**Six-axis collaborative arm: product brief**

**Who needs it**
- Public technical colleges and training workshops. Students load machine tools beside the arm, with no fence.
- They buy by framework tender, scored on price and on repair by their own technicians.

**What it must do**
- Carry 5 kg at a reach of 994 mm.
- Bear load moments of 19, 15.4 and 6.7 N m about the fourth, fifth and sixth axes.
- Turn each joint through at least 320°.
- Reach 120°/s at the first three joints and 200°/s at the last three.
- Return to a point within 0.05 mm.
- Wait up to 10 minutes at full stretch with full load.

**People and surroundings**
- ISO 10218-1. It stops on contact anywhere along the arm and can then be pushed away. No single fault may defeat this.
- IP67, against coolant and hosing.
- No surface above 60 °C.
- Nothing outside the arm that can catch a sleeve.

**Fits**
- Tool face to ISO 9409-1-50-4-M6.
- Bench or wall plates with four M8 threads on a 134 mm circle.
- Our existing controller, which stands apart, with its 17 mm cable.
- One M12 socket for tool power and signals, and one for a camera.

**Size and service**
- 25 kg, so that two people can lift it.
- A college technician replaces a broken wire without taking a joint apart.

**Volume and cost**
- 2,000 a year.
- Factory cost under 9,000 euros, without the controller.

**Our means**
- We turn, mill, grind, weld, cut and bend sheet, paint and assemble.
- Suppliers cast in sand and dies, forge, extrude, stamp, cut gears, mould plastics and rubber, and make circuit boards. Gears, motors and bearings can be bought.

**Design reasoning**

**What full stretch costs**

I start with the reach. I make the upper arm 410 mm, the forearm 430 mm, and put the tool face 145 mm past the fifth axis, J5. That is 985 mm in line. The wrist stands 130 mm to the side, so the reach is √(985² + 130²) = 993.5 mm.

A moment of 15.4 N m at J5 puts the 49 N load 0.314 m beyond that axis. At J2 the load then asks 49 × (0.41 + 0.43 + 0.314) = 57 N m. I estimate 70 N m more for the links' own weight, so J2 needs 127 N m. J3 needs 36 + 25 = 61 N m. With the wrist's own weight, J4 needs about 23 N m, J5 17 and J6 6.7. On a bench J1 only swings the arm round, but on a wall it carries what J2 does, and the sideways offsets bring that to about 130 N m.

**Letting the arm fold close to itself**

With upper arm and forearm in one plane, links 100 mm wide that part 100 mm from the elbow's axis touch at 60° between them. That leaves 360 − 2 × 60 = 240° of travel, and the brief wants 320°. So I set the upper arm 162 mm to the side and bring the forearm back over J1. The thickest places, of radius 63 and 60 mm, then pass with 39 mm between them. With the upper arm upright, the forearm now stops only where its head meets the shoulder, asin((63 + 51)/410) = 16° from the upper arm on either side, and that leaves 328°. The price is a corner in every link. The wrist can still meet the upper arm in some poses, and the controller has to keep them apart.

**Six hollow joints**

A planetary gear with one arcminute of play moves the tool by 985 × 0.00029 = 0.29 mm, six times the allowance. I use strain wave gears, bought with a crossed roller bearing that carries the link.

The average torque that each gear bears picks its size. Size 25 bears 140 N m and suits J1 and J2, where size 20 with its 64 N m would fail. Size 20 suits J3. J5 needs size 17, because size 14 bears only 14 N m. J4 takes the same gear and motor as J5, and J6 gets size 14. Four drive sizes for six joints serve the cost aim.

I allow 16 kPa of lasting shear at the air gap of a shut, uncooled motor. The J1 and J2 rotor is Ø57.2 with a stack of 21 mm, so it gives 2π × 28.6² × 21 mm³ × 16 kPa = 1.73 N m. Through 121:1 at 70%, after 0.05 N m of seal drag, that is 142 N m at the joint. J3 is my weak spot. Its Ø39.2 × 19 mm rotor needs 19.5 kPa for 61 N m, which is (19.5/16)² = 1.5 times the lasting heat. A thermistor in each winding lets the controller lower the duty. A still hold has no duty to lower, so after ten seconds of a wait J3's brake takes the load and its motor rests. When a torque ring feels a push, the motor takes the load back and the brake opens.

Each motor has a spring-applied brake. At J2 it holds 1.6 × 121 = 194 N m, and at J3 0.85 × 101 = 86 N m. Once open, all six stay open at 14 V, which cuts their heat from 30 W to 30 × (14/24)² = 10 W.

**Feeling a touch through the gear**

Motor current would be the cheap way to sense contact. But the gear loses about 30%, and at 140 N m that hides 140/0.7 − 140 = 60 N m, or 61 N at the tool. So a steel torque ring sits between each gear and its link. Its eight thin spokes bend under torque and stand edgewise to tilt. Two separate gauge bridges on each ring, and one encoder on the motor shaft and one on the output, feed two separate channels. The encoders are read by the joint's own board, and the gauges by the board in the link that the ring is screwed to. The controller compares them.

At J1 the ring's hub is held by eight M6 screws on a 41 mm circle. With bare faces at a friction of 0.15 and 9 kN a screw they hold 8 × 9,000 × 0.15 × 0.0205 = 221 N m, less than the gear's shock torque of 395. A diamond-coated shim with a friction of 0.45 brings that to 664 N m. J2, J3 and J5 get such shims too.

**Shells that open for hands and shut out water**

Tubes with milled joint housings would add seams to seal, and links milled from solid would waste most of the block. A bent hollow link can't release a steel core. The five links are therefore A356 castings on sand cores, heat treated to T6, with 5 mm walls and 1.5 mm of stock on machined faces. The base is open below, and needs no such core.

Each corner is cut off at a slant, which opens the back of its drive, and a PC-ABS cover of 2.5 mm closes it. Stepped screws seat on the casting, so at each screw the foam is squeezed from 2.0 to 1.25 mm, however hard a student tightens it.

Each joint has a twin-lip seal on a hardened sleeve. At J1, J4 and J6 a separate turned ring carries that seal. With the ring off, the end of the shoulder stands 24 mm beyond the J1 drive's seat instead of 45, so tools reach the seat. A membrane vent in the base lid lets the whole arm breathe.

**Wires, and the order of building**

A hose outside would catch sleeves, so the wires run through the joints. The bores are 22 mm at J1 and J2, 17 at J3, 12 at J4 and J5, and 10 at J6. The harness is of loose cores, gripped behind each drive and in the tool drum. A new core is drawn from cover to cover, and its contacts are latched into the plugs afterwards.

The drum's M12 sockets stand about 12 mm proud with their caps on, and a gripper's leads start there. A smooth cuff of coated cloth comes in the box to cover them. It wraps round drum, plugs and leads and closes under a flap, and its elastic hems grip the drum behind the sockets and the gripper's body. Of its 200 mm, 60 reach to the tool face and some 30 go over the plugs, which leaves 110 mm for the gripper. It goes on once the arm is mounted, so nobody has to lift it. Its shape follows the gripper, and the model leaves it out.

Drives are built and run in on the bench. J2 and J3 go into the upper arm. The empty shoulder is screwed to J2 through its cover opening, then takes the J1 drive and is screwed to the base from below. Elbow, J4 and forearm follow. The forearm's eight screws are captive in the J4 torque ring. A driver reaches four through holes in the elbow's seat, and the other four after half a turn. Then come wrist, J6 and drum, and after them harness, flange, lid and covers.

**Against the brief**

- Load of 5 kg: not shown yet. J2 has 140 N m for 127, but on a wall J1 has 140 for about 130, and J3's gear bears 64 for 61, with the links' weight only estimated. These moments must be worked out from the real masses, and a gear that falls short needs lighter links or the next size. The ten-minute wait at full stretch is met on paper: J3's brake holds 86 N m for 61, J2's motor can give its 127 lastingly, and on a wall J1's brake can hold 194 for 130. The switching of brakes during a wait isn't in the model yet. Steady work at full stretch is missed: at 16 kPa J3's motor gives 50 N m for 61, so its stack must grow from 19 to 24 mm.
- Reach: met only as a rounded figure. It is 993.5 mm, so 0.5 mm short if taken strictly.
- Wrist moments: met on paper. At the same 16 kPa, J4 and J5 have 28 N m for 23 and 17, and J6 has 10 for 6.7.
- Travel: missed at J2 over a flat bench. The upper arm touches the bench asin((185 − 58)/410) = 18° below level, which leaves about 216°. J3 meets it with 328° if the upper arm is upright and the wrist is turned away from the shoulder, and the other four with 360° or more. There are no hard stops, so the limits rest on the controller.
- Speed: set at 150, 150, 180 and three times 225°/s. J1's motor then turns at 25 × 121 = 3,025 rpm. To be tested under load.
- Repeatability, contact stop under ISO 10218-1 and IP67: to be tested. Hosing needs a jet test of its own, because the 7 in IP67 covers only immersion. Pushing away is missed if the supply fails, and after an emergency stop or a difference between the channels: the brakes close, and lifting the tool at full stretch takes (86/0.7 + 61)/0.575 = 320 N with the gear's loss, at which J3's brake slips first. A battery unit must therefore be wired into the floor cable for good, within reach of the arm; in the model's notes it still has to be plugged in there in the controller's place. Once wired in, it takes over when the controller's supply is off, or when a switch on the unit is opened after such a stop, and opens a chosen brake while its button is held.
- Surface under 60 °C: I estimate 51 °C. To be tested.
- Nothing outside to catch: met with the cuff on, if the gripper takes its leads within 110 mm of the tool face. Only the floor cable, the earth lead and, where used, a camera lead leave the base. A longer gripper needs a longer cuff.
- Tool face, foot, floor cable and M12 sockets: met, with an M25 gland for the 17 mm cable.
- Mass: 25 kg with no margin. To be weighed.
- Wire change with no joint parted: met by the layout. A technician still has to try it.
- Cost: not costed. Suppliers' prices and our own hours must be added up against the 9,000 euros before release. Shared drives and cored castings serve it, and the volume of 2,000 carries their patterns and moulds.

**Still to do**

These two points hold up the release, as do the sums, changes and tests named above. The model has no pedestal.

1. Test that a helper can bear the arm while the battery unit holds a brake open. At full stretch that is 61/0.575 = 106 N at the tool for J3, and 127/0.985 = 129 N for J2.
2. Ask the buyer whether 216° at J2 will do. For 320° it must stand more than 410 × sin 70° + 58 = 443 mm above the bench, on a separate pedestal over 443 − 185 = 258 mm high and no wider than the arm's 149 mm foot, because the elbow passes 410 × cos 70° − 60 = 80 mm from J1's axis.

design.py (build123d, millimetres) builds the pieces and their assembly, and ends with product, the parts list, where each made piece names the folder of its shop programs. Its other words: bodies: what moves as one, the first standing still; joins: how the copies of a body hold; joints: a tree, each at 0 in the pose drawn; couples: gears, screws, belts and cables; cables: drawn only; order: each copy with the way it comes from, and how far; show: about six seconds of the product at work; stands: false if it is held, hung or bolted down; mounted: what a wall, door or bench holds; yearly: how many are made in a year; spec: the ratings, loads, sizes and flows of such a product; drives: what moves each axis; tools: tool points with their payload. Part 1 of 4:

FILE: design.py
"""Six-axis collaborative arm: 5 kg payload, 994 mm reach, 25 kg.

Every corner of the arm is a mitre of two barrels with a slanted cover, and holds one hollow strain wave drive.
"""

import math
from collections import namedtuple
from functools import cache

from build123d import *


# ---------------------------------------------------------------- axes
SHOULDER_HEIGHT = 185  # floor to J2
UPPER_ARM_LENGTH = 410  # J2 to J3
FOREARM_LENGTH = 430  # J3 to J5
WRIST_OFFSET = 130  # J4 to J6, sideways
TOOL_LENGTH = 145  # J5 to the tool face
ARM_OFFSET = 162  # J1 to the upper arm's centre line
BASE_HEIGHT = 59  # floor to the J1 seam
J2_SEAM, J3_SEAM, J4_SEAM, J5_SEAM, J6_SEAM = 80, 66, 124, 66, 82  # from J1, J4, J3, J4 and J5
J1_SEAM = SHOULDER_HEIGHT - BASE_HEIGHT
SEAM_GAP = 0.6
POSE = (0, -20, 5, -4, 74, 0)
TRAVEL = (400, 360, 635, 380, 360, 450)  # kept by the controller, which also keeps the links apart; no axis has a stop
SPEED = (150, 150, 180, 225, 225, 225)
PAYLOAD_KG = 5
WRIST_MOMENTS = {"J4": 19, "J5": 15.4, "J6": 6.7}  # N m

# ---------------------------------------------------------------- shop sizes
WALL = 5  # castings
STOCK = 1.5  # machining stock on castings
COVER_WALL = 2.5
LEAD_IN = 0.5
HEAD_ROOM = 3.5  # faced beyond a circle of M3 screws
SLIP, LINK_SLIP = 0.03, 0.08  # play on the diameter of a pilot: inside a drive, and in a link
BOND, RING_BOND = 0.06, 0.1  # play on the diameter of a bonded seat: inside a drive, and under a green ring
GRIP = 0.04  # interference of a wave generator on its shaft, of a cable tube in its torque ring, and of a gauge plug in its socket
TUBE_PLAY, SLEEVE_GRIP = 0.02, 0.08  # of a cable tube in its bearing, and of a wear sleeve on its link
GASKET, GASKET_SQUEEZED = 1.0, 0.8  # rubber, under thick plates
COVER_FOAM, COVER_GAP, LID_FOAM, LID_FOAM_SQUEEZED = 2.0, 1.25, 1.5, 1.0  # soft closed-cell EPDM, free and squeezed; it then presses with 50 kPa at most
BUSH_GRIP = 0.08  # of a cable bush in its link
STEP, STEP_THREAD = 3, 7  # the plain step of a cover or lid screw, which seats on the casting and sets that squeeze, and its thread
STEP_D, STEP_HOLE = {3: 4, 4: 5}, {3: 4.5, 4: 5.5}
PITCH = {2.5: 0.45, 3: 0.5, 4: 0.7, 5: 0.8, 6: 1.0, 12: 1.0, 25: 1.5}  # M12 x 1 and M25 x 1.5 are fine threads
CLEARANCE = {2.5: 2.9, 3: 3.4, 4: 4.5, 5: 5.5, 6: 6.6, 8: 9}
HEAD = {2.5: 4.5, 3: 5.5, 4: 7, 5: 8.5, 6: 10}  # ISO 4762
HEXAGON = {2.5: 2, 3: 2.5, 4: 3, 5: 4, 6: 5}
WASHER = {4: (9, 0.8), 5: (10, 1), 6: (12, 1.6)}  # ISO 7089, hardened
DRILL_ANGLE = 140
Dowel = namedtuple("Dowel", "piece d tight free")  # ISO 2338, with the hole that keeps it and the one that it clocks
DOWEL, RIM_DOWEL = Dowel("Dowel", 3, 2.97, 3.1), Dowel("Rim dowel", 2.5, 2.48, 2.6)  # the thinner one suits a torque ring's narrow rim
DOWEL_LENGTH = 8


# ---------------------------------------------------------------- drives
def evenly(count, start=0.0):
    return [(k + start) * 360 / count for k in range(count)]


class Drive:
    """One size of joint drive. z runs along its axis toward the output, from the seat in the link that holds it."""

    BRIM = 3  # flange of the flexspline
    FLEX_WALL = 0.5
    TRACK = 3  # half the diagonal of a crossed roller
    END_TURNS, INSULATION = 4.5, 1.5  # length of the potted end turns, and their least distance from bare metal
    AIR_GAP = 0.4
    SPRING_ROOM, SPRING_WIDTH = 2, 1.65  # fitted height of the nested wave washers, and the width of their strip
    DISC_FLOAT = 0.6  # of the brake disc's hub on its flat, each way
    LINER = 0.3  # PTFE sleeve in the cable tube
    PILOT_GROOVE = (0.8, 1.4)  # depth and width, for a 1 mm O-ring
    PILOT, HUB_PILOT = 1.5, 2.5
    SPOKE_ROOT = 1.1  # radius in the corners of the torque ring's windows
    MEMBRANE = 0.8  # rubber behind those windows, which keeps the grease in
    SPLINE_GROOVE, SPLINE_CORD, BEAD = 0.4, 0.8, 1.5  # depth of the groove in the circular spline's shoulder; its O-ring, or the free height of the membrane's bead
    SPIGOT = 7  # length of the seal land on a link that a hub drives
    SHIM, SHIM_WIDTH = 0.15, 5  # friction shim between hub and link, and how far it reaches inside the screws' circle
    LIP_LOAD, LIP_FRICTION = 0.1, 0.2  # the springless seals on rotor shaft and cable tube: N on a mm of lip, and its friction in grease
    SENSOR_GAP = 1.4  # from a face of the board to its encoder ring: the chip and 0.4 of air
    MOTOR_RING, MOTOR_RING_HUB, OUTPUT_RING = 2, 5.5, 3
    OUTPUT_PIECES = ("Torque ring", "Grease membrane", "Gauge foil", "Tube liner", "Harness tie", "Joint seal", "Wear sleeve", "Friction shim", "Cable bush")

    def __init__(self, size, kind="", **sizes):
        """kind names a second output for the same gear and motor."""
        self.size, self.kind = size, kind
        self.__dict__.update(sizes)
        self.hub_out = self.link_circle < self.spline_circle  # the link is screwed to the torque ring's hub, else to its rim
        self.front_mounted = size > 14  # screwed into its link through the gear, else from behind
        self.journal, self.bearing_d, self.bearing_w = self.bearing
        self.tube_d = self.tube_bearing[0]
        self.end_d = self.journal - 1
        self.flat = self.end_d / 2 - 0.6
        self.rotor_seat = self.journal + 2.5
        self.shaft_bore = self.tube_d + 0.8
        self.brake_circle = self.brake_d - 5
        self.coil_d = sizes.get("coil_d", self.stator_d - 5)  # over the end turns
        self.socket_r = self.coil_d / 2
        self.earth_r = (self.brake_d + self.body_d) / 4
        self.spline_pilot = sizes.get("spline_pilot", self.spline_circle - self.screw - 3)
        self.groove_width = 1.3 if self.front_mounted else 1.05
        self.mating_d = self.hub_d if self.hub_out else self.ring_d
        self.cup_d = self.ring_d + 7
        self.sleeve, self.sleeve_length = (1, self.SPIGOT) if self.hub_out else (0.5, self.ring_t)  # the joint seal's wear sleeve, on the link or on the ring's rim
        self.land_d = self.seal[0] - 2 * self.sleeve
        self.link_hole = sizes.get("link_hole", self.cable_bore + 2)
        self.gauge_r = self.spline_circle / 2 - 0.5 if self.hub_out else CAP_D / 2 + 4.5
        # forward of the seat
        self.gear = self.flange + self.plate
        self.race_face = self.gear + self.BRIM + self.race
        self.spline_face = self.race_face + 1 + self.spline
        self.wave_face = self.spline_face - 3
        self.wave_back = self.wave_face - self.wave
        self.shaft_front = self.wave_face - 3.5
        self.plate_back = self.flange - 2
        self.coil_recess = sizes.get("coil_recess", 0)  # size 25's long stator reaches into the bearing plate
        self.front_bearing = self.plate_back + self.coil_recess
        self.seal_seat = self.front_bearing + self.bearing_w + 1
        self.spline_shoulder = self.spline_face - self.PILOT - self.MEMBRANE
        self.ring_back = self.spline_shoulder + (self.MEMBRANE if self.hub_out else 0.2)
        self.web_face = self.spline_face + self.ring_t
        self.mate = self.spline_face + self.ring
        self.seam = self.spline_face if self.hub_out else self.web_face
        self.ring_face = self.mate - self.SHIM * self.hub_out
        self.tube_front = self.spline_face - self.PILOT + self.tube_seat
        self.bulkhead = self.mate + self.link_plate + STOCK  # the driven link's inner face
        self.plug_length = GAUGE_PLUG_LENGTHS[self.hub_out]
        self.gauge_top = self.web_face + GAUGE_SOCKET[2] + self.plug_length
        # behind the seat
        self.stator_front = self.front_bearing - self.INSULATION
        self.stator_back = self.stator_front - self.motor
        self.stack = self.motor - 2 * self.END_TURNS
        self.stack_back = self.stator_back + self.END_TURNS
        self.floor = self.stator_back - self.INSULATION
        self.rear_bearing = self.floor - self.bearing_w
        self.spring_seat = self.rear_bearing - self.SPRING_ROOM
        self.brake_seat = self.spring_seat - 1
        self.shoulder = self.brake_seat - 0.3
        self.rear = self.brake_seat - 1
        self.brake_back = self.brake_seat - self.brake
        self.board_face = self.brake_back - STANDOFF
        self.board_back = self.board_face - BOARD
        self.motor_ring = self.board_face + self.SENSOR_GAP
        self.shaft_back = self.motor_ring + self.MOTOR_RING - 0.2
        self.output_ring = self.board_back - self.SENSOR_GAP
        self.end_plate = self.board_back - STANDOFF
        self.tube_back = self.end_plate - self.tube_bearing[2]
        self.lane = self.end_plate - END_PLATE - self.tie_post - CLIP_T - self.tie_d / 2  # where the harness crosses behind the drive
        # The gear's holes: some take screws that close the drive, and the others mount it. The smallest drive is mounted between them.
        self.gear_angles = evenly(12) if self.front_mounted else evenly(8, 0.5)
        self.spline_angles = evenly(16 if self.front_mounted else 8, 0.5)
        self.own_angles = self.gear_angles[::3 if self.front_mounted else 1]
        self.mount_angles = sizes.get("mount_angles", [a for a in self.gear_angles if a not in self.own_angles])
        self.link_angles = sizes.get("link_angles", evenly(8, 0.5))
        self.dowel_angle = 45 if self.front_mounted else 180
        self.dowel_circle = sizes.get("dowel_circle", self.gear_circle)  # size 25's lies further in, where a drill's chuck passes the link's wall
        self.pilot_depth = sizes.get("pilot_depth", self.seat_plate + 2 * STOCK)  # size 25's bore runs on past the boss of a cover screw
        self.link_dowel = sizes.get("link_dowel", 270)
        # a rim's dowel stands midway between the rim's bore and the floor of its groove
        self.link_pin, self.link_pin_circle = (DOWEL, self.link_circle) if self.hub_out else (RIM_DOWEL, (self.hub_d + self.ring_d) / 2 - self.PILOT_GROOVE[0])
        # what the motor gives through the gear once it has overcome its two lip seals, and no more than the gear bears on average
        self.seal_nm = sum(self.LIP_LOAD * math.pi * d * self.LIP_FRICTION * d / 2000 for d in (self.journal, self.tube_d))
        self.rated_nm = round(min((self.motor_nm - self.seal_nm) * self.ratio * GEAR_EFFICIENCY, self.mean_nm), 1)

    def name(self, piece):
        return f"{piece} {self.size}" + self.kind * (piece in self.OUTPUT_PIECES)


GEAR_EFFICIENCY = 0.7
BOARD, STANDOFF, STANDOFF_STUD, STANDOFF_THREAD, BOARD_SCREW = 1.6, 5, 5, 4, 2.5
Plug = namedtuple("Plug", "piece length width header height")  # a header with its plug in
BUS_PLUG, GAUGE_PLUG = Plug("Bus connector", 15.75, 4.25, 4, 7.3), Plug("Gauge connector", 13.25, 4.25, 4, 7.3)  # JST GH
AUX_PLUG, BRAKE_PLUG, LEAD_PITCH = Plug("Board connector", 13.9, 4.5, 6, 8), Plug("Brake connector", 9.9, 4.5, 6, 8), 2  # JST PH; the brake's plug also takes the thermistor
PLUGS = {"in": BUS_PLUG, "out": BUS_PLUG, "gauge": GAUGE_PLUG, "aux": AUX_PLUG, "tool": AUX_PLUG, "brake": BRAKE_PLUG}
# Each encoder ring has two tracks of 32 and 31 pole pairs, whose field dies away within 2 mm; sensor_r is midway between the tracks.
# A sensor reads one pole width only: the iC-MU200 the large rings' 2 mm, and the iC-MU the small rings' 1.28 mm.
JointBoard = namedtuple("JointBoard", "name d bore notch_r standoff_circle encoder_d sensor pole sensor_r connector_r connectors")
LARGE_BOARD = JointBoard("large", 70, 26.5, 29, 52, 44.5, "iC-MU200", 2, 18.4, 29, {"out": 88, "aux": 123, "brake": 180, "gauge": 240, "in": 298})
SMALL_BOARD = JointBoard("small", 54, 16, 20, 35, 29, "iC-MU", 1.28, 11.25, 21, {"out": 90, "brake": 180, "gauge": 234, "in": 310})
BOARD_NOTCH = 12.5  # lets the motor's plug through
STANDOFF_ANGLES = (30, 150, 270)  # seen from behind; the first also carries the harness tie
BRAKE_ANGLES, EARTH_ANGLE = (30, 150, 270), 300  # seen from the front
END_PLATE, END_ARM, END_RIM = 5, 7, 2.5  # thickness, width of the arms, and wall round the bearing
CLAMP_D, CLAMP_BORE, CLAMP_FLANGE, CLAMP_LENGTH = 15, 8, 20, 7  # the split bush that grips the harness in the drum
CLAMP_SEAT, CLAMP_SQUEEZE = 3, 0.4  # the room for its flange, and its squeeze there
CAP_D, CAP_T, CAP_CIRCLE, CAP_ANGLES = 32, 5, 26, (60, 180, 300)  # holds that bush
BUSH_FLANGE = 1.2  # width and height of the flange of a cable bush, which guards the edges of a link's cable hole
CLIP_T, TIE_WIDTH = 1, 5
SOCKET_HOLE, SOCKET_SHANK, SOCKET_HEIGHT, PLUG_HEIGHT = 3.5, 10, 7, 7
EARTH_TAG, EARTH_BARREL = 0.8, 9  # thickness, and reach from its screw
GAUGE_FOIL, FOIL_WIDTH, GAUGE_TAB, GAUGE_LENGTH = 0.4, 1.4, 0.15, 1.2
GAUGE_SOCKET, GAUGE_PEG, GAUGE_NOSE = (6, 4.4, 3.2), 3, (4.6, 3, 2.4)  # the socket, the peg by which it is bonded into the steel, and the plug's nose
GAUGE_PLUG_D, GAUGE_PLUG_LENGTHS, GAUGE_HOLE = 7, (5, 22), 8  # the long plug reaches its socket through a hole in the link
ACCESS_HOLE, ACCESS_ANGLES = 6, (112.5, 157.5, 202.5, 247.5)  # in the elbow's seat, for half of the forearm's screws, between the bosses of the cover
CAPTIVE_LENGTH, CAPTIVE_THREAD, CAPTIVE_WAIST = 16, 6, 2.3  # those screws

# spokes: count, width, inner and outer radius. The gauges at their inner roots read 180 to 290 microstrain under the rated load. With the gear's shock torque
#   and the joint's standing tilt together the spokes bear 400 to 570 MPa, and the bar as sold yields at 650.
# washers: count, strip, waves and free height.
# mean_nm, peak_nm, shock_nm: the gear's limits on average, for starts and stops, and for a collision or a braked stop; a brake slips at under three quarters of the last.
S25 = Drive(25, ratio=120, gear_d=110, gear_circle=102, dowel_circle=97, screw=4, spline_d=85, spline_circle=77, pitch_d=63, race=17, spline=13, wave=14,
            flange=8, plate=4, body_d=90, stator_d=85, stator_bore=58, motor=30, brake_d=66, brake=15, bearing=(30, 42, 7), washers=(4, 0.35, 5, 2.9),
            shaft_seal=(40, 5), tube_bearing=(25, 32, 4), cable_bore=22, tube_seat=12, tie_d=17, tie_post=6, board=LARGE_BOARD,
            ring_d=85, hub_d=54, ring=16, ring_t=8, spokes=(8, 2.9, 27.5, 33.5), link_circle=41, link_screw=6, link_plate=10, seat_plate=8, seal=(103, 113, 6),
            pilot_depth=13, coil_d=77, coil_recess=4, motor_nm=2, brake_nm=1.6, brake_w=6, mean_nm=140, peak_nm=217, shock_nm=395)
S20 = Drive(20, ratio=100, gear_d=90, gear_circle=84, screw=3, spline_d=70, spline_circle=62, pitch_d=50, race=13, spline=12, wave=13,
            flange=7, plate=3, body_d=75, stator_d=68, stator_bore=40, motor=28, brake_d=58, brake=15, bearing=(25, 37, 7), washers=(3, 0.3, 5, 2.8),
            shaft_seal=(35, 5), tube_bearing=(20, 27, 4), cable_bore=17, tube_seat=9, tie_d=11, tie_post=6, board=LARGE_BOARD,
            ring_d=70, hub_d=42, ring=13, ring_t=6, spokes=(8, 2.1, 21.5, 26.5), link_circle=32, link_screw=5, link_plate=8, seat_plate=10, seal=(90, 100, 6),
            motor_nm=1.2, brake_nm=0.85, brake_w=6, mean_nm=64, peak_nm=107, shock_nm=191)
SIZE_17 = dict(ratio=120, gear_d=80, gear_circle=74, screw=3, spline_d=60, spline_circle=54, pitch_d=43, race=13, spline=10, wave=12,
               flange=7, plate=3, body_d=66, stator_d=60, stator_bore=35, motor=21, brake_d=50, brake=12, bearing=(20, 32, 7), washers=(3, 0.3, 4, 2.9),
               shaft_seal=(28, 4), tube_bearing=(15, 21, 4), cable_bore=12, tube_seat=6, board=SMALL_BOARD, ring_t=6, seat_plate=6,
               motor_nm=0.47, brake_nm=0.4, brake_w=4, mean_nm=51, peak_nm=70, shock_nm=112)
S17 = Drive(17, **SIZE_17, tie_d=11, tie_post=17,  # its mounting screws go in through the torque ring's windows
            ring_d=94, hub_d=81, ring=10, spokes=(8, 2.6, 31, 40.2), link_circle=87, link_screw=3, link_plate=8, link_angles=evenly(8), link_dowel=247.5, link_hole=76, seal=(94, 101, 5))
S17_HUB = Drive(17, " hub", **SIZE_17, tie_d=8, tie_post=0,
                ring_d=60, hub_d=35, ring=12, spokes=(8, 1.5, 17.8, 22.6), link_circle=27, link_screw=4, link_plate=6, link_angles=evenly(6), seal=(76, 86, 5))
S14 = Drive(14, ratio=100, gear_d=70, gear_circle=64, screw=3, spline_d=50, spline_circle=44, spline_pilot=39, pitch_d=35, race=13, spline=7, wave=11,
            flange=7, plate=3, body_d=56, stator_d=50, stator_bore=29, motor=17, brake_d=40, brake=12, bearing=(17, 26, 5), washers=(3, 0.25, 4, 2.7),
            shaft_seal=(24, 4), tube_bearing=(12, 18, 4), cable_bore=10, tube_seat=6, tie_d=8, tie_post=6, board=SMALL_BOARD,
            ring_d=73, hub_d=60, ring=10, ring_t=6, spokes=(8, 1, 25.1, 29.7), link_circle=65, link_screw=3, link_plate=6, link_hole=57, seat_plate=6, seal=(73, 82, 5),
            link_angles=(0, 45, 135, 180, 225, 315), mount_angles=(45, 90, 135, 225, 270, 315),
            motor_nm=0.25, brake_nm=0.3, brake_w=4, mean_nm=14, peak_nm=36, shock_nm=70)
SIZES = (S25, S20, S17, S17_HUB, S14)

# ---------------------------------------------------------------- joints
# host holds the motor and seat is the drive's place in it; out is the link on the torque ring and face is the drive's place in that one.
# sense: the robot's axis along the drive's z. clock turns the torque ring in its link. bore: the way in for the gear, and for the chuck that drills its seat.
# neck (diameter, length) carries a green ring (length, diameter at the link, at its middle and at the seam).
Joint = namedtuple("Joint", "name drive host seat out face sense clock bore neck ring", defaults=(None, None))
J1 = Joint("J1", S25, "shoulder", Plane((J1_SEAM - S25.seam, 0, 0), (0, 1, 0), (1, 0, 0)),
           "base", Plane((0, 0, BASE_HEIGHT + S25.seam), (0, -1, 0), (0, 0, -1)), -1, 180, 111, (119, 8), (30, 126, 119.5, 117))
J2 = Joint("J2", S25, "upper arm", Plane((0, ARM_OFFSET - J2_SEAM - S25.seam, 0), (1, 0, 0), (0, 1, 0)),
           "shoulder", Plane((0, J2_SEAM + S25.seam, 0), (-1, 0, 0), (0, -1, 0)), 1, 270, 111)
J3 = Joint("J3", S20, "upper arm", Plane((UPPER_ARM_LENGTH, ARM_OFFSET - J3_SEAM - S20.seam, 0), (-1, 0, 0), (0, 1, 0)),
           "elbow", Plane((0, J3_SEAM + S20.seam, 0), (0, 0, 1), (0, -1, 0)), 1, 0, 98)
J4 = Joint("J4", S17, "elbow", Plane((J4_SEAM - S17.seam, 0, 0), (0, 1, 0), (1, 0, 0)),
           "forearm", Plane((FOREARM_LENGTH - J4_SEAM + S17.seam, 0, 0), (0, 1, 0), (-1, 0, 0)), 1, 112.5, 96, (107, 12), (46, 114, 110.5, 106))
J5 = Joint("J5", S17_HUB, "forearm", Plane((0, J5_SEAM - S17_HUB.seam, 0), (1, 0, 0), (0, 1, 0)),
           "wrist", Plane((0, WRIST_OFFSET - J5_SEAM + S17_HUB.seam, 0), (-1, 0, 0), (0, -1, 0)), -1, 270, 81)
J6 = Joint("J6", S14, "wrist", Plane((J6_SEAM - S14.seam, 0, 0), (0, 1, 0), (1, 0, 0)),
           "tool", Plane((0, 0, -S14.seam), (1, 0, 0), (0, 0, 1)), 1, 0, 75, (83, 9), (17, 89, 88, 87))
JOINTS = (J1, J2, J3, J4, J5, J6)
CHAIN = ("base", "shoulder", "upper arm", "elbow", "forearm", "wrist", "tool")

# ---------------------------------------------------------------- skin
# A link lies with its leg along +X and its barrel along +Y. Rows: place, radius on the inner side, on the outer side and across, fullness.
# blend: how far the mitre is rounded on its outer side, on its inner side and at its flanks.
Corner = namedtuple("Corner", "leg leg_end barrel barrel_end blend")
UPPER_ARM_ROWS = ((0, 52, 63, 63, 0), (100, 53, 52, 55, 0), (205, 51, 47, 49, 0), (310, 55, 52, 51, 0), (410, 63, 63, 58, 0))
CORNERS = {
    "shoulder": Corner(((0, 63, 63, 63, 0), (96, 63, 63, 63, 0)), J1_SEAM - J1.ring[0],
                       ((0, 63, 60, 63, 0.5), (40, 63.5, 61, 63, 0.3), (80, 63, 63, 63, 0)), J2_SEAM, (35, 9, 20)),
    "upper arm": Corner(UPPER_ARM_ROWS, None, ((0, 63, 63, 63, 0), (82, 63, 63, 63, 0)), ARM_OFFSET - J2_SEAM, (69, 8, 16)),
    "upper arm top": Corner(tuple((UPPER_ARM_LENGTH - row[0], *row[1:]) for row in UPPER_ARM_ROWS[::-1]), None,
                            ((0, 58, 58, 58, 0), (96, 55.5, 55.5, 55.5, 0)), ARM_OFFSET - J3_SEAM, (67, 14, 18)),
    "elbow": Corner(((0, 60, 60, 60, 0), (78, 57, 57, 57, 0)), J4_SEAM - J4.ring[0],
                    ((0, 60, 60, 60, 0), (66, 55.5, 55.5, 55.5, 0)), J3_SEAM, (60, 5, 12)),
    "forearm": Corner(((0, 42, 46, 51, 0), (110, 43, 42, 43, 0), (220, 47, 45, 46, 0), (306, 53, 53, 53, 0)), FOREARM_LENGTH - J4_SEAM,
                      ((0, 50, 51, 51, 0), (66, 47.5, 47.5, 47.5, 0)), J5_SEAM, (45, 12, 14)),
    "wrist": Corner(((0, 47, 50, 49, 0), (65, 44.5, 44.5, 44.5, 0)), J6_SEAM - J6.ring[0],
                    ((0, 49, 50, 49, 0), (64, 47.5, 47.5, 47.5, 0)), WRIST_OFFSET - J5_SEAM, (45, 9, 12)),
}
OVERRUN, END_REACH = 18, 72  # the skin runs on past each end, for necks and spigots, and is faced within this radius
RIBS = [math.radians(a) for a in range(0, 360, 10)]

# A cover is cut from its corner by a plane that leans by slant from the leg and lies offset from the corner's centre.
# Screws: along that plane and across it, mirrored.
# Ribs: both ends and the height of the edge over that plane, mirrored. They keep the flanks from splaying and so the tips from lifting: the foam stays
#   squeezed by a quarter at least all round, after creep too
# Gate: a lug inside the wall takes it, clear of the gasket; the forearm's cover has it on a rib's post
Cover = namedtuple("Cover", "name link slant offset screw screws ribs top gate", defaults=((), False, None))


def cross_rib(u, height):
    return (u, -60), (u, 60), height


SHOULDER_COVER = Cover("Shoulder", "shoulder", 42, 0, 4, ((-73, 0), (-48, 47), (52, 45), (84, 0)), gate=(86, 11))
LOWER_COVER = Cover("Lower arm", "upper arm", 17, 24, 4, ((-35, 38), (46, 41), (85, 0)), gate=(92, 10))
UPPER_COVER = Cover("Upper arm", "upper arm", 27, 16, 4, ((-12, 47), (45, 37)), (cross_rib(-12, 13), cross_rib(45, 3)), True, gate=(83, 0))
ELBOW_COVER = Cover("Elbow", "elbow", 31, 18, 4, ((-40, 31), (45, 36)), (cross_rib(-40, 3), cross_rib(45, 3)), gate=(76, 0))
HEAD_COVER = Cover("Forearm", "forearm", 20, 11, 3, ((-30, 32), (49, 30)), (((18, 30), (82, 8), -7),))
WRIST_COVER = Cover("Wrist", "wrist", 51, 3, 3, ((-27, 38), (35, 31)), (cross_rib(-42, 3), cross_rib(-27, 16), cross_rib(35, 12)), gate=(52, 0))
COVERS = (SHOULDER_COVER, LOWER_COVER, UPPER_COVER, ELBOW_COVER, HEAD_COVER, WRIST_COVER)
RIM_WIDTH, RIM_BOSS, RIM_DEPTH = {3: 5.4, 4: 7}, {3: 4.8, 4: 5.6}, 7  # by the cover's screw
BLIND_BOSS = {3: 12, 4: 13}  # runs on under each cover screw, so that its hole stays blind and dry
POCKET = {3: 6.8, 4: 8.6}
POCKET_FLOOR, POCKET_WALL = STEP - COVER_GAP, 1.8
MOULD_DRAFT = 1
RIB_EDGE, GATE_D, GATE_LUG, FOAM_WIDTH = 1, 2.2, 2.6, 3.5
LENS_CENTRE, LENS_LENGTH, LENS_WIDTH = 6, 80, 16
LENS_WALL, LENS_FLANGE, LENS_GLUE = 3.9, 3, 0.12
LIGHT_HEIGHT, LIGHT_POSTS, LIGHT_POST_D, LIGHT_PILOT, LIGHT_PILOT_DEPTH = 42, 36, 6.4, 2.3, 25
LIGHT_BOARD = (44, 44, 8)  # length, width, corner radius

# ---------------------------------------------------------------- base
FOOT_D, FOOT_HEIGHT, FOOT_BLEND, FLARE = 149, 12, 5, (65.5, 27)
FLOOR_CIRCLE, FLOOR_ANGLES, FLOOR_BOLT, FLOOR_DOWEL = 134, range(45, 360, 90), 8, 6
FLOOR_POCKET, FLOOR_POCKET_BACK, FLOOR_POCKET_CORNER = 16, 59.5, 5
BOX_BACK, BOX_WIDTH, BOX_HEIGHT, BOX_EDGE = 102, 70, 62, 5
EAR_SPAN, EAR_LENGTH, EAR_HEIGHT, EAR_LIFT = 106, 20, 22, 5
DIE_DRAFT = 2
BASE_ROOM_D, TUNNEL_WIDTH, TUNNEL_FLOOR, TUNNEL_TOP, TUNNEL_STEP, TUNNEL_CORNER = 104, 52, 9, 52, 64, 9
LID_D, LID_T, LID_RECESS, LID_CIRCLE, LID_ANGLES = 121, 2, 5.5, 112, range(0, 360, 72)
PANEL_WIDTH, PANEL_HEIGHT, PANEL_T, PANEL_CENTRE, PANEL_CORNER = 66, 56, 5, 30.5, 5
PANEL_SCREWS = [(x, y) for x in (-27.5, 27.5) for y in (-23, 23)]
GLAND_AT, CAMERA_AT, EARTH_AT = (9, -3), (-19.5, -1), (-15, 18)
GLAND_THREAD, GLAND_HEXAGON, GLAND_LENGTH, TRUNK_D = 25, 28, 27, 17
SOCKET_PLATE, SOCKET_PLATE_T, SOCKET_PLATE_CORNER, SOCKET_SCREWS, SOCKET_THREAD, SOCKET_WAY = 23, 4, 3, 17, 12, 11
NODE_BOARD, NODE_HOLES = (46, 32, 4), [(-19, -12), (19, -12), (0, 12)]
NODE_CONNECTORS = {"in": (13, 11), "tool": (-12, 11), "gauge": (0, -11.5)}
BASE_NODE_X = 27
COUPLER, COUPLER_X, COUPLER_SCREWS, COUPLER_EAR = (24, 34, 17), -36.5, 42, 2  # joins the floor cable to the harness
BASE_LANE, BASE_TIE_AT, LID_EARTH_AT = 15.5, (-20.5, 13), (-10, -32)  # height of the harness over the floor; the bushes for its tie and for the lid's earth
VENT_AT, VENT_HOLE, VENT_D, VENT_T = (-5, 32), 6, 14, 0.3  # the whole arm breathes through the hollow joints and this membrane in the lid
VENT_WAY = (20, 1)  # width and depth of the groove under the box that lets that air out

# ---------------------------------------------------------------- tool end: ISO 9409-1-50-4-M6
TOOL_FACE = TOOL_LENGTH - J6_SEAM
DRUM_D, DRUM_BORE, DRUM_LENGTH, DRUM_EDGE = 87, 71, 53, 1.5
DRUM_SOCKET_Z, DRUM_FLAT, DRUM_RECESS, DRUM_RECESS_CORNER = 30, 39, 24, 3.2
FLANGE_D, FLANGE_T, FLANGE_SPIGOT, FLANGE_CIRCLE, FLANGE_ANGLES = 83, 3, 6, 77, range(30, 390, 60)
FLANGE_POCKET, FLANGE_POCKET_DEPTH = 7, 1.2  # for the screw heads, open at the rim
FLANGE_SCREW, FLANGE_RELIEF, FLANGE_THREAD = 12, 4.2, 11  # the drum's threads begin under a relief, so that these screws stretch over two diameters
TOOL_RIM, TOOL_RECESS, TOOL_RECESS_DEPTH, TOOL_CIRCLE, TOOL_SCREW, TOOL_PIN = 63, 31.5, 6, 50, 6, 6
DRUM_EARTH_AT = (0, 32)
FLANGE_RING, FLANGE_GROOVE = (68, 1.5), (68.7, 2.1)  # O-ring and its groove

# ---------------------------------------------------------------- battery under the lower arm cover
SHELF_AT, SHELF_DEPTH, SHELF_T, SHELF_LUG = 64, 27, 3, 11
SHELF_OUTLINE, SHELF_CORNER = ((-13, 34.5), (-5, 34.5), (12, 23)), 3  # one half; it passes the cover's opening
SHELF_SPOTS = [(-8, -30.5), (-8, 30.5)]
CELL_D, CELL_LENGTH = 17, 33.5  # CR17335
PACK_D, PACK_LENGTH, PACK_AT = CELL_D + 1, CELL_LENGTH + 3.5, (-4, -14)  # with its tabs and sleeve; it lies along the shelf
PACK_CLIP_WIDTH, PACK_CLIP_SCREW = 12, 13.5
CLIP_D, CLIP_WIDTH, CLIP_AT, CLIP_SCREW = 11, 8, 20, 10


# ================================================================ helpers
def polar(d, angles):
    return [(d / 2 * math.cos(math.radians(a)), d / 2 * math.sin(math.radians(a))) for a in angles]


def square(side):
    return [(x * side / 2, y * side / 2) for x in (-1, 1) for y in (-1, 1)]


def chamfered(points):
    """A half section (r, z); a third number breaks that corner."""
    out = []
    for before, point, after in zip([points[-1], *points], points, [*points[1:], points[0]]):
        if len(point) == 2:
            out.append(point)
            continue
        for other in (before, after):
            run = math.dist(point[:2], other[:2])
            out.append(tuple(p + (o - p) * point[2] / run for p, o in zip(point[:2], other[:2])))
    return out


def half_section(points):
    return Face(Wire.make_polygon([(r, 0, z) for r, z in chamfered(points)]))


def ring_section(bore, outside, z0, z1, edge=0.0):
    corner = (edge,) if edge else ()
    return half_section([(bore / 2, z0, *corner), (outside / 2, z0, *corner), (outside / 2, z1, *corner), (bore / 2, z1, *corner)])


def revolved(points, place=Plane.XY):
    return place * Solid.revolve(half_section(points), 360, Axis.Z)


def rod(d, z0, z1, place=Plane.XY):
    return Solid.make_cylinder(d / 2, z1 - z0, place.offset(z0))


def facing(place, z, way):
    """The face at z of a place that looks up (1) or down (-1) its axis."""
    return Plane(place.offset(z).origin, place.x_dir, place.z_dir * way)


def turned_by(place, angle):
    return Plane(place.location * Rot(0, 0, angle))


# kind: "through", "flat" (spot face or counterbore), "tap" and "ream" (blind), "tap through" and "ream through"
Holes = namedtuple("Holes", "kind d depth face spots")


def holes(kind, d, depth, z, way, spots, place=Plane.XY):
    return Holes(kind, d, depth, facing(place, z, way), [(x, y * way) for x, y in spots])


def drilled(h):
    """Diameter and full depth of the drill that goes first."""
    if h.kind.startswith("tap"):
        return round(h.d - PITCH[h.d], 2), h.depth + 3 * PITCH[h.d]
    return (round(h.d - 0.2, 1), h.depth + 1) if h.kind.startswith("ream") else (h.d, h.depth)


def bore_all(listed):
    """Cuts the listed holes out of the part being built."""
    for h in listed:
        outline = [(0, 0.2), (h.d / 2, 0.2), (h.d / 2, -h.depth)]
        if h.kind in ("tap", "ream"):
            d, depth = drilled(h)
            outline += [(d / 2, -h.depth), (d / 2, -depth), (0, -depth - d / 2 / math.tan(math.radians(DRILL_ANGLE / 2)))]
        else:
            outline += [(0, -h.depth)]
        tool = revolved(outline)
        add([h.face.location * Pos(spot) * tool for spot in h.spots], mode=Mode.SUBTRACT)


# ================================================================ skin
def girth(rows, s):
    """A leg's sizes at s: one smooth curve through its rows, run on straight past the first and the last."""
    end = min(max(s, rows[0][0]), rows[-1][0])

    def sizes(x):
        weights = [math.prod((x - b[0]) / (a[0] - b[0]) for b in rows if b is not a) for a in rows]
        return [sum(w * row[i] for w, row in zip(weights, rows)) for i in range(1, 5)]

    return [v + (ahead - behind) * (s - end) for v, ahead, behind in zip(sizes(end), sizes(end + 0.5), sizes(end - 0.5))]


def on_leg(rows, s, rib, wall):
    inner, outer, across, full = girth(rows, s)
    c, n = math.cos(rib), math.sin(rib)
    swell = min(max(full, 0), 0.5) * n * n * c * (1 - c) / 2
    return Vector(s, (inner - outer) / 2 + ((inner + outer) / 2 - wall) * (c + swell), (across - wall) * n)


def on_barrel(rows, s, rib, wall):
    point = on_leg(rows, s, rib, wall)
    return Vector(point.Y, point.X, point.Z)


def steps(a, b, count):
    return [a + (b - a) * k / count for k in range(count + 1)]


def round_corner(corner, rib, wall):
    """One rib's points down the barrel, its points round the mitre, and the place where it enters the leg."""
    outer, inner, flank = corner.blend
    x = y = 0
    for _ in range(6):
        x = on_barrel(corner.barrel, y, rib, wall).X
        y = on_leg(corner.leg, x, rib, wall).Y
    share = (math.hypot(math.cos(rib), 0.2) - 0.2) / (math.hypot(1, 0.2) - 0.2)
    back = flank + ((inner + wall if math.cos(rib) > 0 else outer - wall) - flank) * share
    a, d = on_barrel(corner.barrel, y + back, rib, wall), on_leg(corner.leg, x + back, rib, wall)
    b = a + (on_barrel(corner.barrel, y + back - 0.1, rib, wall) - a) * 5.52 * back
    c = d + (on_leg(corner.leg, x + back - 0.1, rib, wall) - d) * 5.52 * back
    barrel = [on_barrel(corner.barrel, s, rib, wall) for s in steps(corner.barrel_end + OVERRUN, y + back, 4)]
    mitre = [a * (1 - u) ** 3 + b * 3 * u * (1 - u) ** 2 + c * 3 * u * u * (1 - u) + d * u**3 for u in steps(0, 1, 8)]
    return barrel, mitre, x + back


@cache
def skin(link, wall=0.0):
    """A link's outer body with its covers, lofted through closed sections; with a wall, the room inside."""
    corner, ribs = CORNERS[link], []
    for rib in RIBS:
        barrel, mitre, start = round_corner(corner, rib, wall)
        if corner.leg_end:
            end, far = corner.leg_end + OVERRUN, []
        else:
            *far, end = round_corner(CORNERS["upper arm top"], rib, wall)
            end, far = UPPER_ARM_LENGTH - end, [[Vector(UPPER_ARM_LENGTH - p.X, p.Y, p.Z) for p in part[::-1]] for part in far[::-1]]
        ribs.append([barrel, mitre, [on_leg(corner.leg, s, rib, wall) for s in steps(start, end, 6)], *far])
    parts = [[Wire(Edge.make_spline(list(points), periodic=True, parameters=list(range(len(RIBS) + 1)))) for points in zip(*part)] for part in zip(*ribs)]
    faces = [face for sections in parts for face in Shell.make_loft(sections).faces()]
    return Solid(Shell([Face(parts[0][0]), *faces, Face(parts[-1][-1])])).fix()


def rim_plane(cover):
    """The cover's underside in its link: x toward the tip on the leg, z out of the link."""
    lean, way = math.radians(cover.slant), -1 if cover.top else 1
    normal = Vector(-way * math.sin(lean), -math.cos(lean), 0)
    return Plane(Vector(UPPER_ARM_LENGTH * cover.top, 0, 0) + normal * cover.offset, (way * math.cos(lean), -math.sin(lean), 0), normal)


def cover_screws(cover):
    return [(u, v * side) for u, v in cover.screws for side in ((1, -1) if v else (1,))]


def slab(place, z0, z1, side=250):
    return Solid.make_box(side, side, z1 - z0, Plane(place.from_local_coords((-side / 2, -side / 2, z0)), place.x_dir, place.z_dir))


@cache
def cap(cover, wall=0.0, z=0.0):
    """What lies above the rim, in the cover's own place."""
    return (rim_plane(cover).location.inverse() * skin(cover.link, wall) & slab(Plane.XY, z, 120)).solid()


@cache
def rim_outline(cover, inset):
    edge = cap(cover).faces().filter_by(GeomType.PLANE).sort_by(Axis.Z)[0].outer_wire()
    points = [edge @ (k / 48) for k in range(48)]
    inward = [(after - before).normalized().cross(Vector(0, 0, 1)) for before, after in zip([points[-1], *points], [*points[1:], points[0]])]
    way = math.copysign(inset, -inward[0].dot(points[0]))
    return Face(Wire(Edge.make_spline([Vector(p.X, p.Y) + n * way for p, n in zip(points, inward)], periodic=True)))


def screw_boss(cover, spot, radius):
    """A boss round a cover screw, run out to the nearest wall."""
    near = rim_outline(cover, 0).edge().closest_points(Vector(spot))[0] if spot[1] else Vector(spot) * 2
    out = (near - Vector(spot)).normalized()
    with BuildSketch() as boss, Locations(Vector(spot) + out * 10):
        SlotCenterToCenter(20, 2 * radius, rotation=math.degrees(math.atan2(out.Y, out.X)))
    return boss.sketch.face()


@cache
def window(cover, width):
    """The opening in a cover's seat or gasket: an egg-shaped rim with a boss at each screw."""
    with BuildSketch() as opening:
        add(rim_outline(cover, width))
        add([screw_boss(cover, spot, RIM_BOSS[cover.screw]) for spot in cover_screws(cover)], mode=Mode.SUBTRACT)
    return opening.sketch.face()


# ================================================================ cast links
def neck_start(joint):
    return joint.drive.seam - joint.ring[0]


def host_end(joint):
    return neck_start(joint) + joint.neck[1] if joint.neck else joint.drive.seam - SEAM_GAP


def seat_cut(joint, stock=0.0):
    """What is taken from the end of a link that holds a drive: pilot, seat, way in, and seal bore or neck."""
    s, end, lead = joint.drive, host_end(joint) + stock, () if stock else (LEAD_IN,)
    pilot, bore, inside = s.body_d / 2 - stock, joint.bore / 2 - stock, -s.pilot_depth
    points = [(0, inside), (pilot, inside)]
    if not (s.front_mounted or stock):
        points = [(0, inside), (s.gear_circle / 2 + HEAD_ROOM, inside), (s.gear_circle / 2 + HEAD_ROOM, -s.seat_plate), (pilot, -s.seat_plate)]
    points += [(pilot, stock, *lead), (bore, stock)]
    if joint.neck:
        neck = (joint.neck[0] - RING_BOND) / 2 + stock
        points += [(bore, end, *lead), (neck, end, *lead), (neck, neck_start(joint) + stock), (END_REACH, neck_start(joint) + stock)]
    else:
        seal, floor = s.seal[1] / 2 - stock, host_end(joint) - s.seal[2] + stock
        points += [(bore, floor), (seal, floor), (seal, end, *lead), (END_REACH, end)]
    return points + [(END_REACH, s.seam + 40), (0, s.seam + 40)]


def face_cut(joint, stock=0.0):
    """What is taken from the end of a link that a torque ring drives: seat of the wear sleeve, pilot and cable hole."""
    s, lead = joint.drive, () if stock else (LEAD_IN,)
    seam, mate, pilot, hole = s.seam - stock, s.mate - stock, s.mating_d / 2 - stock, s.link_hole / 2 - stock
    points = [(0, s.seam - 40), (END_REACH, s.seam - 40), (END_REACH, seam)]
    if s.hub_out:
        land, cup, tip = s.land_d / 2 + stock, s.cup_d / 2 - stock, seam - s.SPIGOT
        points += [(land, seam), (land, tip, *lead), (cup, tip), (cup, mate - s.HUB_PILOT), (pilot, mate - s.HUB_PILOT, *lead)]
    else:
        points += [(pilot, seam, *lead)]
    return points + [(pilot, mate), (hole, mate), (hole, s.bulkhead + STOCK), (0, s.bulkhead + STOCK)]


def ring_place(joint):
    return turned_by(joint.face, joint.clock)


def seat_holes(joint):
    s, depth = joint.drive, joint.drive.seat_plate + STOCK + 0.1
    mount = ("tap through", s.screw) if s.front_mounted else ("through", CLEARANCE[s.screw])
    listed = [holes(*mount, depth, 0, 1, polar(s.gear_circle, s.mount_angles), joint.seat),
              holes("ream through", DOWEL.free, depth, 0, 1, polar(s.dowel_circle, [s.dowel_angle]), joint.seat)]
    return listed + [holes("through", ACCESS_HOLE, depth, 0, 1, polar(s.link_circle, ACCESS_ANGLES), joint.seat)] * (joint is J4)


def face_holes(joint):
    s, place = joint.drive, ring_place(joint)
    spots, depth = polar(s.link_circle, s.link_angles), s.link_plate + STOCK + 0.1
    mount = ("tap through", s.link_screw) if s is S17 else ("through", CLEARANCE[s.link_screw])
    listed = [holes(*mount, depth, s.mate, -1, spots, place), holes("ream through", s.link_pin.free, depth, s.mate, -1, polar(s.link_pin_circle, [s.link_dowel]), place)]
    if s.hub_out:
        listed += [holes("through", GAUGE_HOLE, depth + s.HUB_PILOT, s.mate - s.HUB_PILOT, -1, [(s.gauge_r, 0)], place),
                   holes("flat", WASHER[s.link_screw][0] + 1, STOCK, s.bulkhead, 1, spots, place)]
    return listed


def rim_holes(cover):
    listed = [holes("tap", cover.screw, 8.5, -COVER_GAP, 1, cover_screws(cover), rim_plane(cover))]
    if cover is LOWER_COVER:
        spots = [(SHELF_AT + u, v) for u, v in SHELF_SPOTS]
        listed += [holes("tap through", 3, 8 + 0.1, -SHELF_DEPTH, 1, spots, rim_plane(cover))]
    return listed

def link_holes(link):
    return ([h for j in JOINTS if j.host == link for h in seat_holes(j)] + [h for j in JOINTS if j.out == link for h in face_holes(j)]
            + [h for c in COVERS if c.link == link for h in rim_holes(c)])


@cache
def link_room(link):
    """The cored room of a link: what its walls, bulkheads and rims leave free."""
    with BuildPart() as room:
        add(skin(link, WALL))
        for joint in JOINTS:
            s = joint.drive
            if joint.host == link:
                reach = s.gear_d + 26 + 8 * (joint in (J3, J4, J6))
                add(rod(reach, -s.seat_plate - STOCK, STOCK, joint.seat), mode=Mode.SUBTRACT)
                add(rod(reach, 0 if joint.neck else host_end(joint) - s.seal[2] - 5, s.seam + 40, joint.seat), mode=Mode.SUBTRACT)
            if joint.out == link:
                reach = s.gear_d + 30 + 10 * (joint is J2)  # the shoulder's bulkhead runs on into the J1 seat
                add(rod(reach, s.seam - 40, s.bulkhead, joint.face), mode=Mode.SUBTRACT)
        for cover in COVERS:
            if cover.link == link:
                rim = rim_plane(cover).offset(-COVER_GAP)
                add(slab(rim, -RIM_DEPTH, 120), mode=Mode.SUBTRACT)
                add(Solid.extrude(rim.offset(-RIM_DEPTH) * window(cover, RIM_WIDTH[cover.screw]), rim.z_dir * (RIM_DEPTH + 2 * STOCK)))
                depth = BLIND_BOSS[cover.screw]
                add([Solid.extrude(rim.offset(-depth) * screw_boss(cover, spot, cover.screw), rim.z_dir * (depth - 1)) for spot in cover_screws(cover)], mode=Mode.SUBTRACT)
        if link == "upper arm":
            shelf = rim_plane(LOWER_COVER).offset(-SHELF_DEPTH - 8)
            for u, v in SHELF_SPOTS:
                lug = Face.make_rect(SHELF_LUG, 44, Plane(shelf.location * Pos(SHELF_AT + u, v + math.copysign(17, v))))
                add(Solid.extrude(lug, shelf.z_dir * 8), mode=Mode.SUBTRACT)
    return room.part


def link_ends(link, stock=0.0):
    """The solids that open a link at its joints and under its covers."""
    return ([revolved(seat_cut(j, stock), j.seat) for j in JOINTS if j.host == link] + [revolved(face_cut(j, stock), j.face) for j in JOINTS if j.out == link]
            + [slab(rim_plane(c), stock - COVER_GAP, 120) for c in COVERS if c.link == link])


def cast_link(link):
    with BuildPart() as casting:
        add(skin(link))
        for end in link_ends(link):
            add(end, mode=Mode.SUBTRACT)
        add(link_room(link), mode=Mode.SUBTRACT)
        bore_all(link_holes(link))
    return casting.part


def make_shoulder():
    return cast_link("shoulder")


def make_upper_arm():
    return cast_link("upper arm")


def make_elbow():
    return cast_link("elbow")


def make_forearm():
    return cast_link("forearm")


def make_wrist():
    return cast_link("wrist")


# ================================================================ covers
def cone(d, z0, z1, taper, spot=(0, 0)):
    """A drafted pin, d across at z0; a positive taper narrows it upward."""
    return Solid.make_cone(d / 2, d / 2 - (z1 - z0) * math.tan(math.radians(taper)), z1 - z0, Plane((*spot, z0)))


def lens_slot(grow=0.0):
    """The light strip's outline along the cover's pull, narrowing outward."""
    with BuildPart() as slot:
        with BuildSketch(Plane.XY.offset(30)), Locations((LENS_CENTRE, 0)):
            SlotOverall(LENS_LENGTH + 2 * grow + 1, LENS_WIDTH + 2 * grow + 1)
        extrude(amount=60, taper=MOULD_DRAFT)
    return slot.part.solid()


def light_posts():
    return [(LENS_CENTRE, side * LIGHT_POSTS / 2) for side in (-1, 1)]


def cover_pockets(cover):
    return [cone(POCKET[cover.screw], POCKET_FLOOR, 70, -MOULD_DRAFT, spot) for spot in cover_screws(cover)]


def cover_ribs(cover):
    """Drafted blades that rise from their edge through the shell. One that reaches below the rim ends in a post, which takes the gate."""
    blades = []
    for start, end, height in cover.ribs:
        for side in (1, -1) if start[1] + end[1] else (1,):
            a, b = (Vector(u, v * side, height) for u, v in (start, end))
            with BuildPart(mode=Mode.PRIVATE) as blade:
                with BuildSketch(Plane((a + b) / 2, b - a, (0, 0, 1))):
                    Rectangle((b - a).length, RIB_EDGE)
                extrude(amount=60, taper=-MOULD_DRAFT / 2)
                if height < 0:
                    add(cone(GATE_D, height, height + 60, -MOULD_DRAFT / 2, (b.X, b.Y)))
            blades.append(blade.part.solid())
    return blades


def cover_outside(cover):
    """The cover before it is hollowed: its pockets, and the ribs that reach down into the link's opening."""
    with BuildPart() as body:
        add(cap(cover))
        add(cover_pockets(cover), mode=Mode.SUBTRACT)
        for blade in cover_ribs(cover):
            if blade.bounding_box().min.Z < 0:
                add(blade.split(Plane.XY, Keep.BOTTOM))
    return body.part.solid()


def boss_sections(cover, spot, radius):
    """Foot and top of a drafted boss that rises from the rim through the shell."""
    return [screw_boss(cover, spot, radius + z * math.tan(math.radians(MOULD_DRAFT))).moved(Pos(0, 0, z)) for z in (0, 70)]


def cover_room(cover, z=-1.0):
    """All that the mould's core forms: the room, less ribs, bosses, posts and the gate's lug, with the screw holes and the light slot."""
    with BuildPart() as room:
        add(cap(cover, COVER_WALL, z))
        for blade in cover_ribs(cover):
            add(blade, mode=Mode.SUBTRACT)
        for spot in cover_screws(cover):
            loft(boss_sections(cover, spot, POCKET[cover.screw] / 2 + POCKET_WALL), ruled=True, mode=Mode.SUBTRACT)
            add(rod(STEP_HOLE[cover.screw], z, POCKET_FLOOR + 0.5, Plane((*spot, 0))))
        if cover.gate:
            loft(boss_sections(cover, cover.gate, GATE_LUG / 2), ruled=True, mode=Mode.SUBTRACT)
        if cover is SHOULDER_COVER:
            for spot in light_posts():
                add(cone(LIGHT_POST_D, LIGHT_HEIGHT, 90, -MOULD_DRAFT / 2, spot), mode=Mode.SUBTRACT)
                add(cone(LIGHT_PILOT, LIGHT_HEIGHT - 1, LIGHT_HEIGHT + LIGHT_PILOT_DEPTH, MOULD_DRAFT / 2, spot))
            add(lens_slot())
    return room.part.solid()


def make_cover(cover):
    with BuildPart() as shell:
        add(cover_outside(cover))
        add(cover_room(cover), mode=Mode.SUBTRACT)
    return shell.part


def gasket_face(cover):
    with BuildSketch() as gasket:
        add(rim_outline(cover, 0.05))
        add(window(cover, FOAM_WIDTH), mode=Mode.SUBTRACT)
        with Locations(*cover_screws(cover)):
            Circle(STEP_HOLE[cover.screw] / 2, mode=Mode.SUBTRACT)
    return gasket.sketch.face()


def make_cover_gasket(cover):
    with BuildPart() as gasket:
        extrude(gasket_face(cover), COVER_FOAM, dir=(0, 0, 1))
    return gasket.part


def lens_outside():
    """The lens before its underside is hollowed: the strip, and a flange that is bonded inside the cover."""
    with BuildPart() as lens:
        add(cap(SHOULDER_COVER) & lens_slot(-LENS_GLUE))
        add(cap(SHOULDER_COVER, COVER_WALL + LENS_GLUE, 25) & lens_slot(LENS_FLANGE).moved(Pos(0, 0, -10)))
    return lens.part.solid()


def make_light_lens():
    with BuildPart() as lens:
        add(lens_outside())
        add(cap(SHOULDER_COVER, LENS_WALL, -1.0), mode=Mode.SUBTRACT)
    return lens.part


# ================================================================ green rings: each carries its joint's outer seal
def green_ring_inside(joint):
    """The ring's bore from the link to the seam, in the drive's place."""
    s, start, end = joint.drive, neck_start(joint), joint.drive.seam - SEAM_GAP
    neck, seal, past = joint.neck[0] / 2, s.seal[1] / 2, host_end(joint) + 0.5
    return [(neck, start, LEAD_IN), (neck, past), (seal - 1.2, min(past + 4, end - s.seal[2] - 1)), (seal - 1.2, end - s.seal[2]), (seal, end - s.seal[2]), (seal, end, LEAD_IN)]


def green_ring_outside(joint):
    start, end = neck_start(joint), joint.drive.seam - SEAM_GAP
    return [(joint.ring[3] / 2, end), (joint.ring[2] / 2, (start + end) / 2), (joint.ring[1] / 2, start)]


def make_green_ring(joint):
    outside = green_ring_outside(joint)
    with BuildPart() as ring:
        with BuildSketch(Plane.XZ):
            with BuildLine():
                Polyline(*chamfered([outside[-1], *green_ring_inside(joint), outside[0]]))
                Line(outside[0], outside[2]) if joint is J6 else ThreePointArc(*outside)
            make_face()
        revolve(axis=Axis.Z)
    return ring.part


# ================================================================ base
PANEL_FACE = Plane((-BOX_BACK, 0, PANEL_CENTRE), (0, -1, 0), (-1, 0, 0))


def base_outside():
    with BuildPart() as body:
        with BuildSketch(Plane.XZ) as section:
            with BuildLine():
                neck, foot = (J1.ring[3] / 2, BASE_HEIGHT), (FOOT_D / 2 - 0.3, FOOT_HEIGHT)
                Polyline(neck, (neck[0] - 0.5, BASE_HEIGHT + 12), (0, BASE_HEIGHT + 12), (0, -STOCK), (FOOT_D / 2 + 0.1, -STOCK), foot)
                Spline(foot, FLARE, neck, tangents=((-0.6, 0.8), (-0.04, 1)))
            make_face()
            fillet(section.vertices().sort_by_distance(foot)[0], FOOT_BLEND)
        revolve(axis=Axis.Z)
        for length, width, height, edge in ((BOX_BACK - 30, BOX_WIDTH, BOX_HEIGHT, BOX_EDGE), (EAR_LENGTH, EAR_SPAN, EAR_HEIGHT, 2)):
            with BuildPart() as block:
                with BuildSketch(Plane.XY.offset(-STOCK)), Locations((-BOX_BACK - 5 + (length + 5) / 2, 0)):
                    Rectangle(length + 5, width)
                extrude(amount=height + STOCK, taper=DIE_DRAFT / 2)
                fillet(block.edges().group_by(Axis.Z)[-1].filter_by(Axis.X), edge)
    return body.part.solid()


def base_room():
    ceiling = BASE_HEIGHT - (S25.mate - S25.seam) - S25.link_plate - STOCK
    with BuildPart() as room:
        revolve(half_section([(0, -5), (BASE_ROOM_D / 2, -5), (BASE_ROOM_D / 2, ceiling, 3), (0, ceiling)]), Axis.Z)
        for top, front in ((ceiling - 0.5, 0), (TUNNEL_TOP, TUNNEL_STEP)):
            with BuildSketch(Plane.YZ.offset(-front)), Locations((0, (top + TUNNEL_FLOOR) / 2)):
                RectangleRounded(TUNNEL_WIDTH, top - TUNNEL_FLOOR, TUNNEL_CORNER)
            extrude(amount=front - BOX_BACK - 8)
    return room.part.solid()


def base_holes():
    return [*face_holes(J1), holes("through", CLEARANCE[FLOOR_BOLT], FOOT_HEIGHT + 0.1, 0, -1, polar(FLOOR_CIRCLE, FLOOR_ANGLES)),
            holes("ream", FLOOR_DOWEL, 7, 0, -1, polar(FLOOR_CIRCLE, (90, 270))), holes("tap", 3, STEP_THREAD + 1, LID_RECESS, -1, polar(LID_CIRCLE, LID_ANGLES)),
            holes("tap", 4, 7.5, 0, 1, PANEL_SCREWS, PANEL_FACE)]


def make_base():
    with BuildPart() as base:
        add(base_outside())
        split(bisect_by=Plane.XY)
        split(bisect_by=PANEL_FACE, keep=Keep.BOTTOM)
        add([base_room(), revolved(face_cut(J1), J1.face), rod(LID_D + 1, -1, LID_RECESS)], mode=Mode.SUBTRACT)
        with BuildSketch(Plane.XY.offset(FOOT_HEIGHT)), PolarLocations(FLOOR_POCKET_BACK + 15, len(FLOOR_ANGLES), FLOOR_ANGLES[0]):
            RectangleRounded(30, FLOOR_POCKET, FLOOR_POCKET_CORNER)
        extrude(amount=BASE_HEIGHT, mode=Mode.SUBTRACT)
        with BuildSketch(), Locations(*[(EAR_LENGTH / 2 - BOX_BACK, side * (BOX_WIDTH / 2 + 15)) for side in (-1, 1)]):
            Rectangle(EAR_LENGTH + 4, 30)
        extrude(amount=EAR_LIFT, mode=Mode.SUBTRACT)
        with BuildSketch(), Locations((-BOX_BACK, 0)):
            Rectangle(BOX_BACK, VENT_WAY[0])
        extrude(amount=VENT_WAY[1], mode=Mode.SUBTRACT)
        bore_all(base_holes())
    return base.part


BASE_NODE = Pos(BASE_NODE_X, 0) * Rot(0, 0, -90)


def make_base_lid():
    with BuildPart() as lid:
        with BuildSketch():
            Circle(LID_D / 2)
            with Locations(*polar(LID_CIRCLE, LID_ANGLES)):
                Circle(STEP_HOLE[3] / 2, mode=Mode.SUBTRACT)
            with Locations(VENT_AT):
                Circle(VENT_HOLE / 2, mode=Mode.SUBTRACT)
        extrude(amount=LID_T)
    return lid.part


def make_lid_gasket():
    with BuildPart() as gasket:
        with BuildSketch():
            Circle(LID_D / 2 + 0.4)
            Circle(BASE_ROOM_D / 2 - 1, mode=Mode.SUBTRACT)
            with Locations(*polar(LID_CIRCLE, LID_ANGLES)):
                Circle(STEP_HOLE[3] / 2, mode=Mode.SUBTRACT)
        extrude(amount=LID_FOAM)
    return gasket.part


def panel_holes():
    camera = [(CAMERA_AT[0] + x, CAMERA_AT[1] + y) for x, y in square(SOCKET_SCREWS)]
    tapped = [holes("tap through", d, PANEL_T, PANEL_T, 1, spots) for d, spots in ((GLAND_THREAD, [GLAND_AT]), (BOARD_SCREW, camera), (4, [EARTH_AT]))]
    return [*tapped, holes("through", CLEARANCE[4], PANEL_T, PANEL_T, 1, PANEL_SCREWS)]


def make_connector_panel():
    with BuildPart() as panel:
        with BuildSketch():
            RectangleRounded(PANEL_WIDTH, PANEL_HEIGHT, PANEL_CORNER)
            with Locations(CAMERA_AT):
                Circle(SOCKET_WAY / 2, mode=Mode.SUBTRACT)
        extrude(amount=PANEL_T)
        bore_all(panel_holes())
    return panel.part


def make_panel_gasket():
    with BuildPart() as gasket:
        with BuildSketch():
            RectangleRounded(PANEL_WIDTH, PANEL_HEIGHT + 1, PANEL_CORNER)
            RectangleRounded(TUNNEL_WIDTH, TUNNEL_TOP - TUNNEL_FLOOR, TUNNEL_CORNER, mode=Mode.SUBTRACT)
            with Locations(*PANEL_SCREWS):
                Circle(2.1, mode=Mode.SUBTRACT)
        extrude(amount=GASKET)
    return gasket.part


def socket_plate_holes():
    return [holes("tap through", SOCKET_THREAD, SOCKET_PLATE_T, SOCKET_PLATE_T, 1, [(0, 0)]),
            holes("through", CLEARANCE[BOARD_SCREW], SOCKET_PLATE_T, SOCKET_PLATE_T, 1, square(SOCKET_SCREWS))]


def make_socket_plate():
    with BuildPart() as plate:
        with BuildSketch():
            RectangleRounded(SOCKET_PLATE, SOCKET_PLATE, SOCKET_PLATE_CORNER)
        extrude(amount=SOCKET_PLATE_T)
        bore_all(socket_plate_holes())
    return plate.part


def make_socket_gasket():
    with BuildPart() as gasket:
        with BuildSketch():
            RectangleRounded(SOCKET_PLATE, SOCKET_PLATE, SOCKET_PLATE_CORNER)
            Circle(SOCKET_THREAD / 2, mode=Mode.SUBTRACT)
            with Locations(*square(SOCKET_SCREWS)):
                Circle(CLEARANCE[BOARD_SCREW] / 2, mode=Mode.SUBTRACT)
        extrude(amount=GASKET)
    return gasket.part


# ================================================================ tool end
DRUM_FLATS = [Plane((side * DRUM_FLAT, 0, DRUM_SOCKET_Z), (0, 0, 1), (side, 0, 0)) for side in (1, -1)]
FLANGE_BACK, FLANGE_DOWEL = DRUM_LENGTH - FLANGE_SPIGOT, polar(FLANGE_CIRCLE, [0])
DRUM_FLOOR = S14.mate - S14.seam + S14.link_plate


def drum_profile():
    mate, r = S14.mate - S14.seam, DRUM_D / 2
    return [(S14.ring_d / 2, 0, LEAD_IN), (r, 0, LEAD_IN), (r, DRUM_LENGTH, DRUM_EDGE), (DRUM_BORE / 2, DRUM_LENGTH, LEAD_IN),
            (DRUM_BORE / 2, DRUM_FLOOR), (S14.link_hole / 2, DRUM_FLOOR, LEAD_IN), (S14.link_hole / 2, mate), (S14.ring_d / 2, mate)]
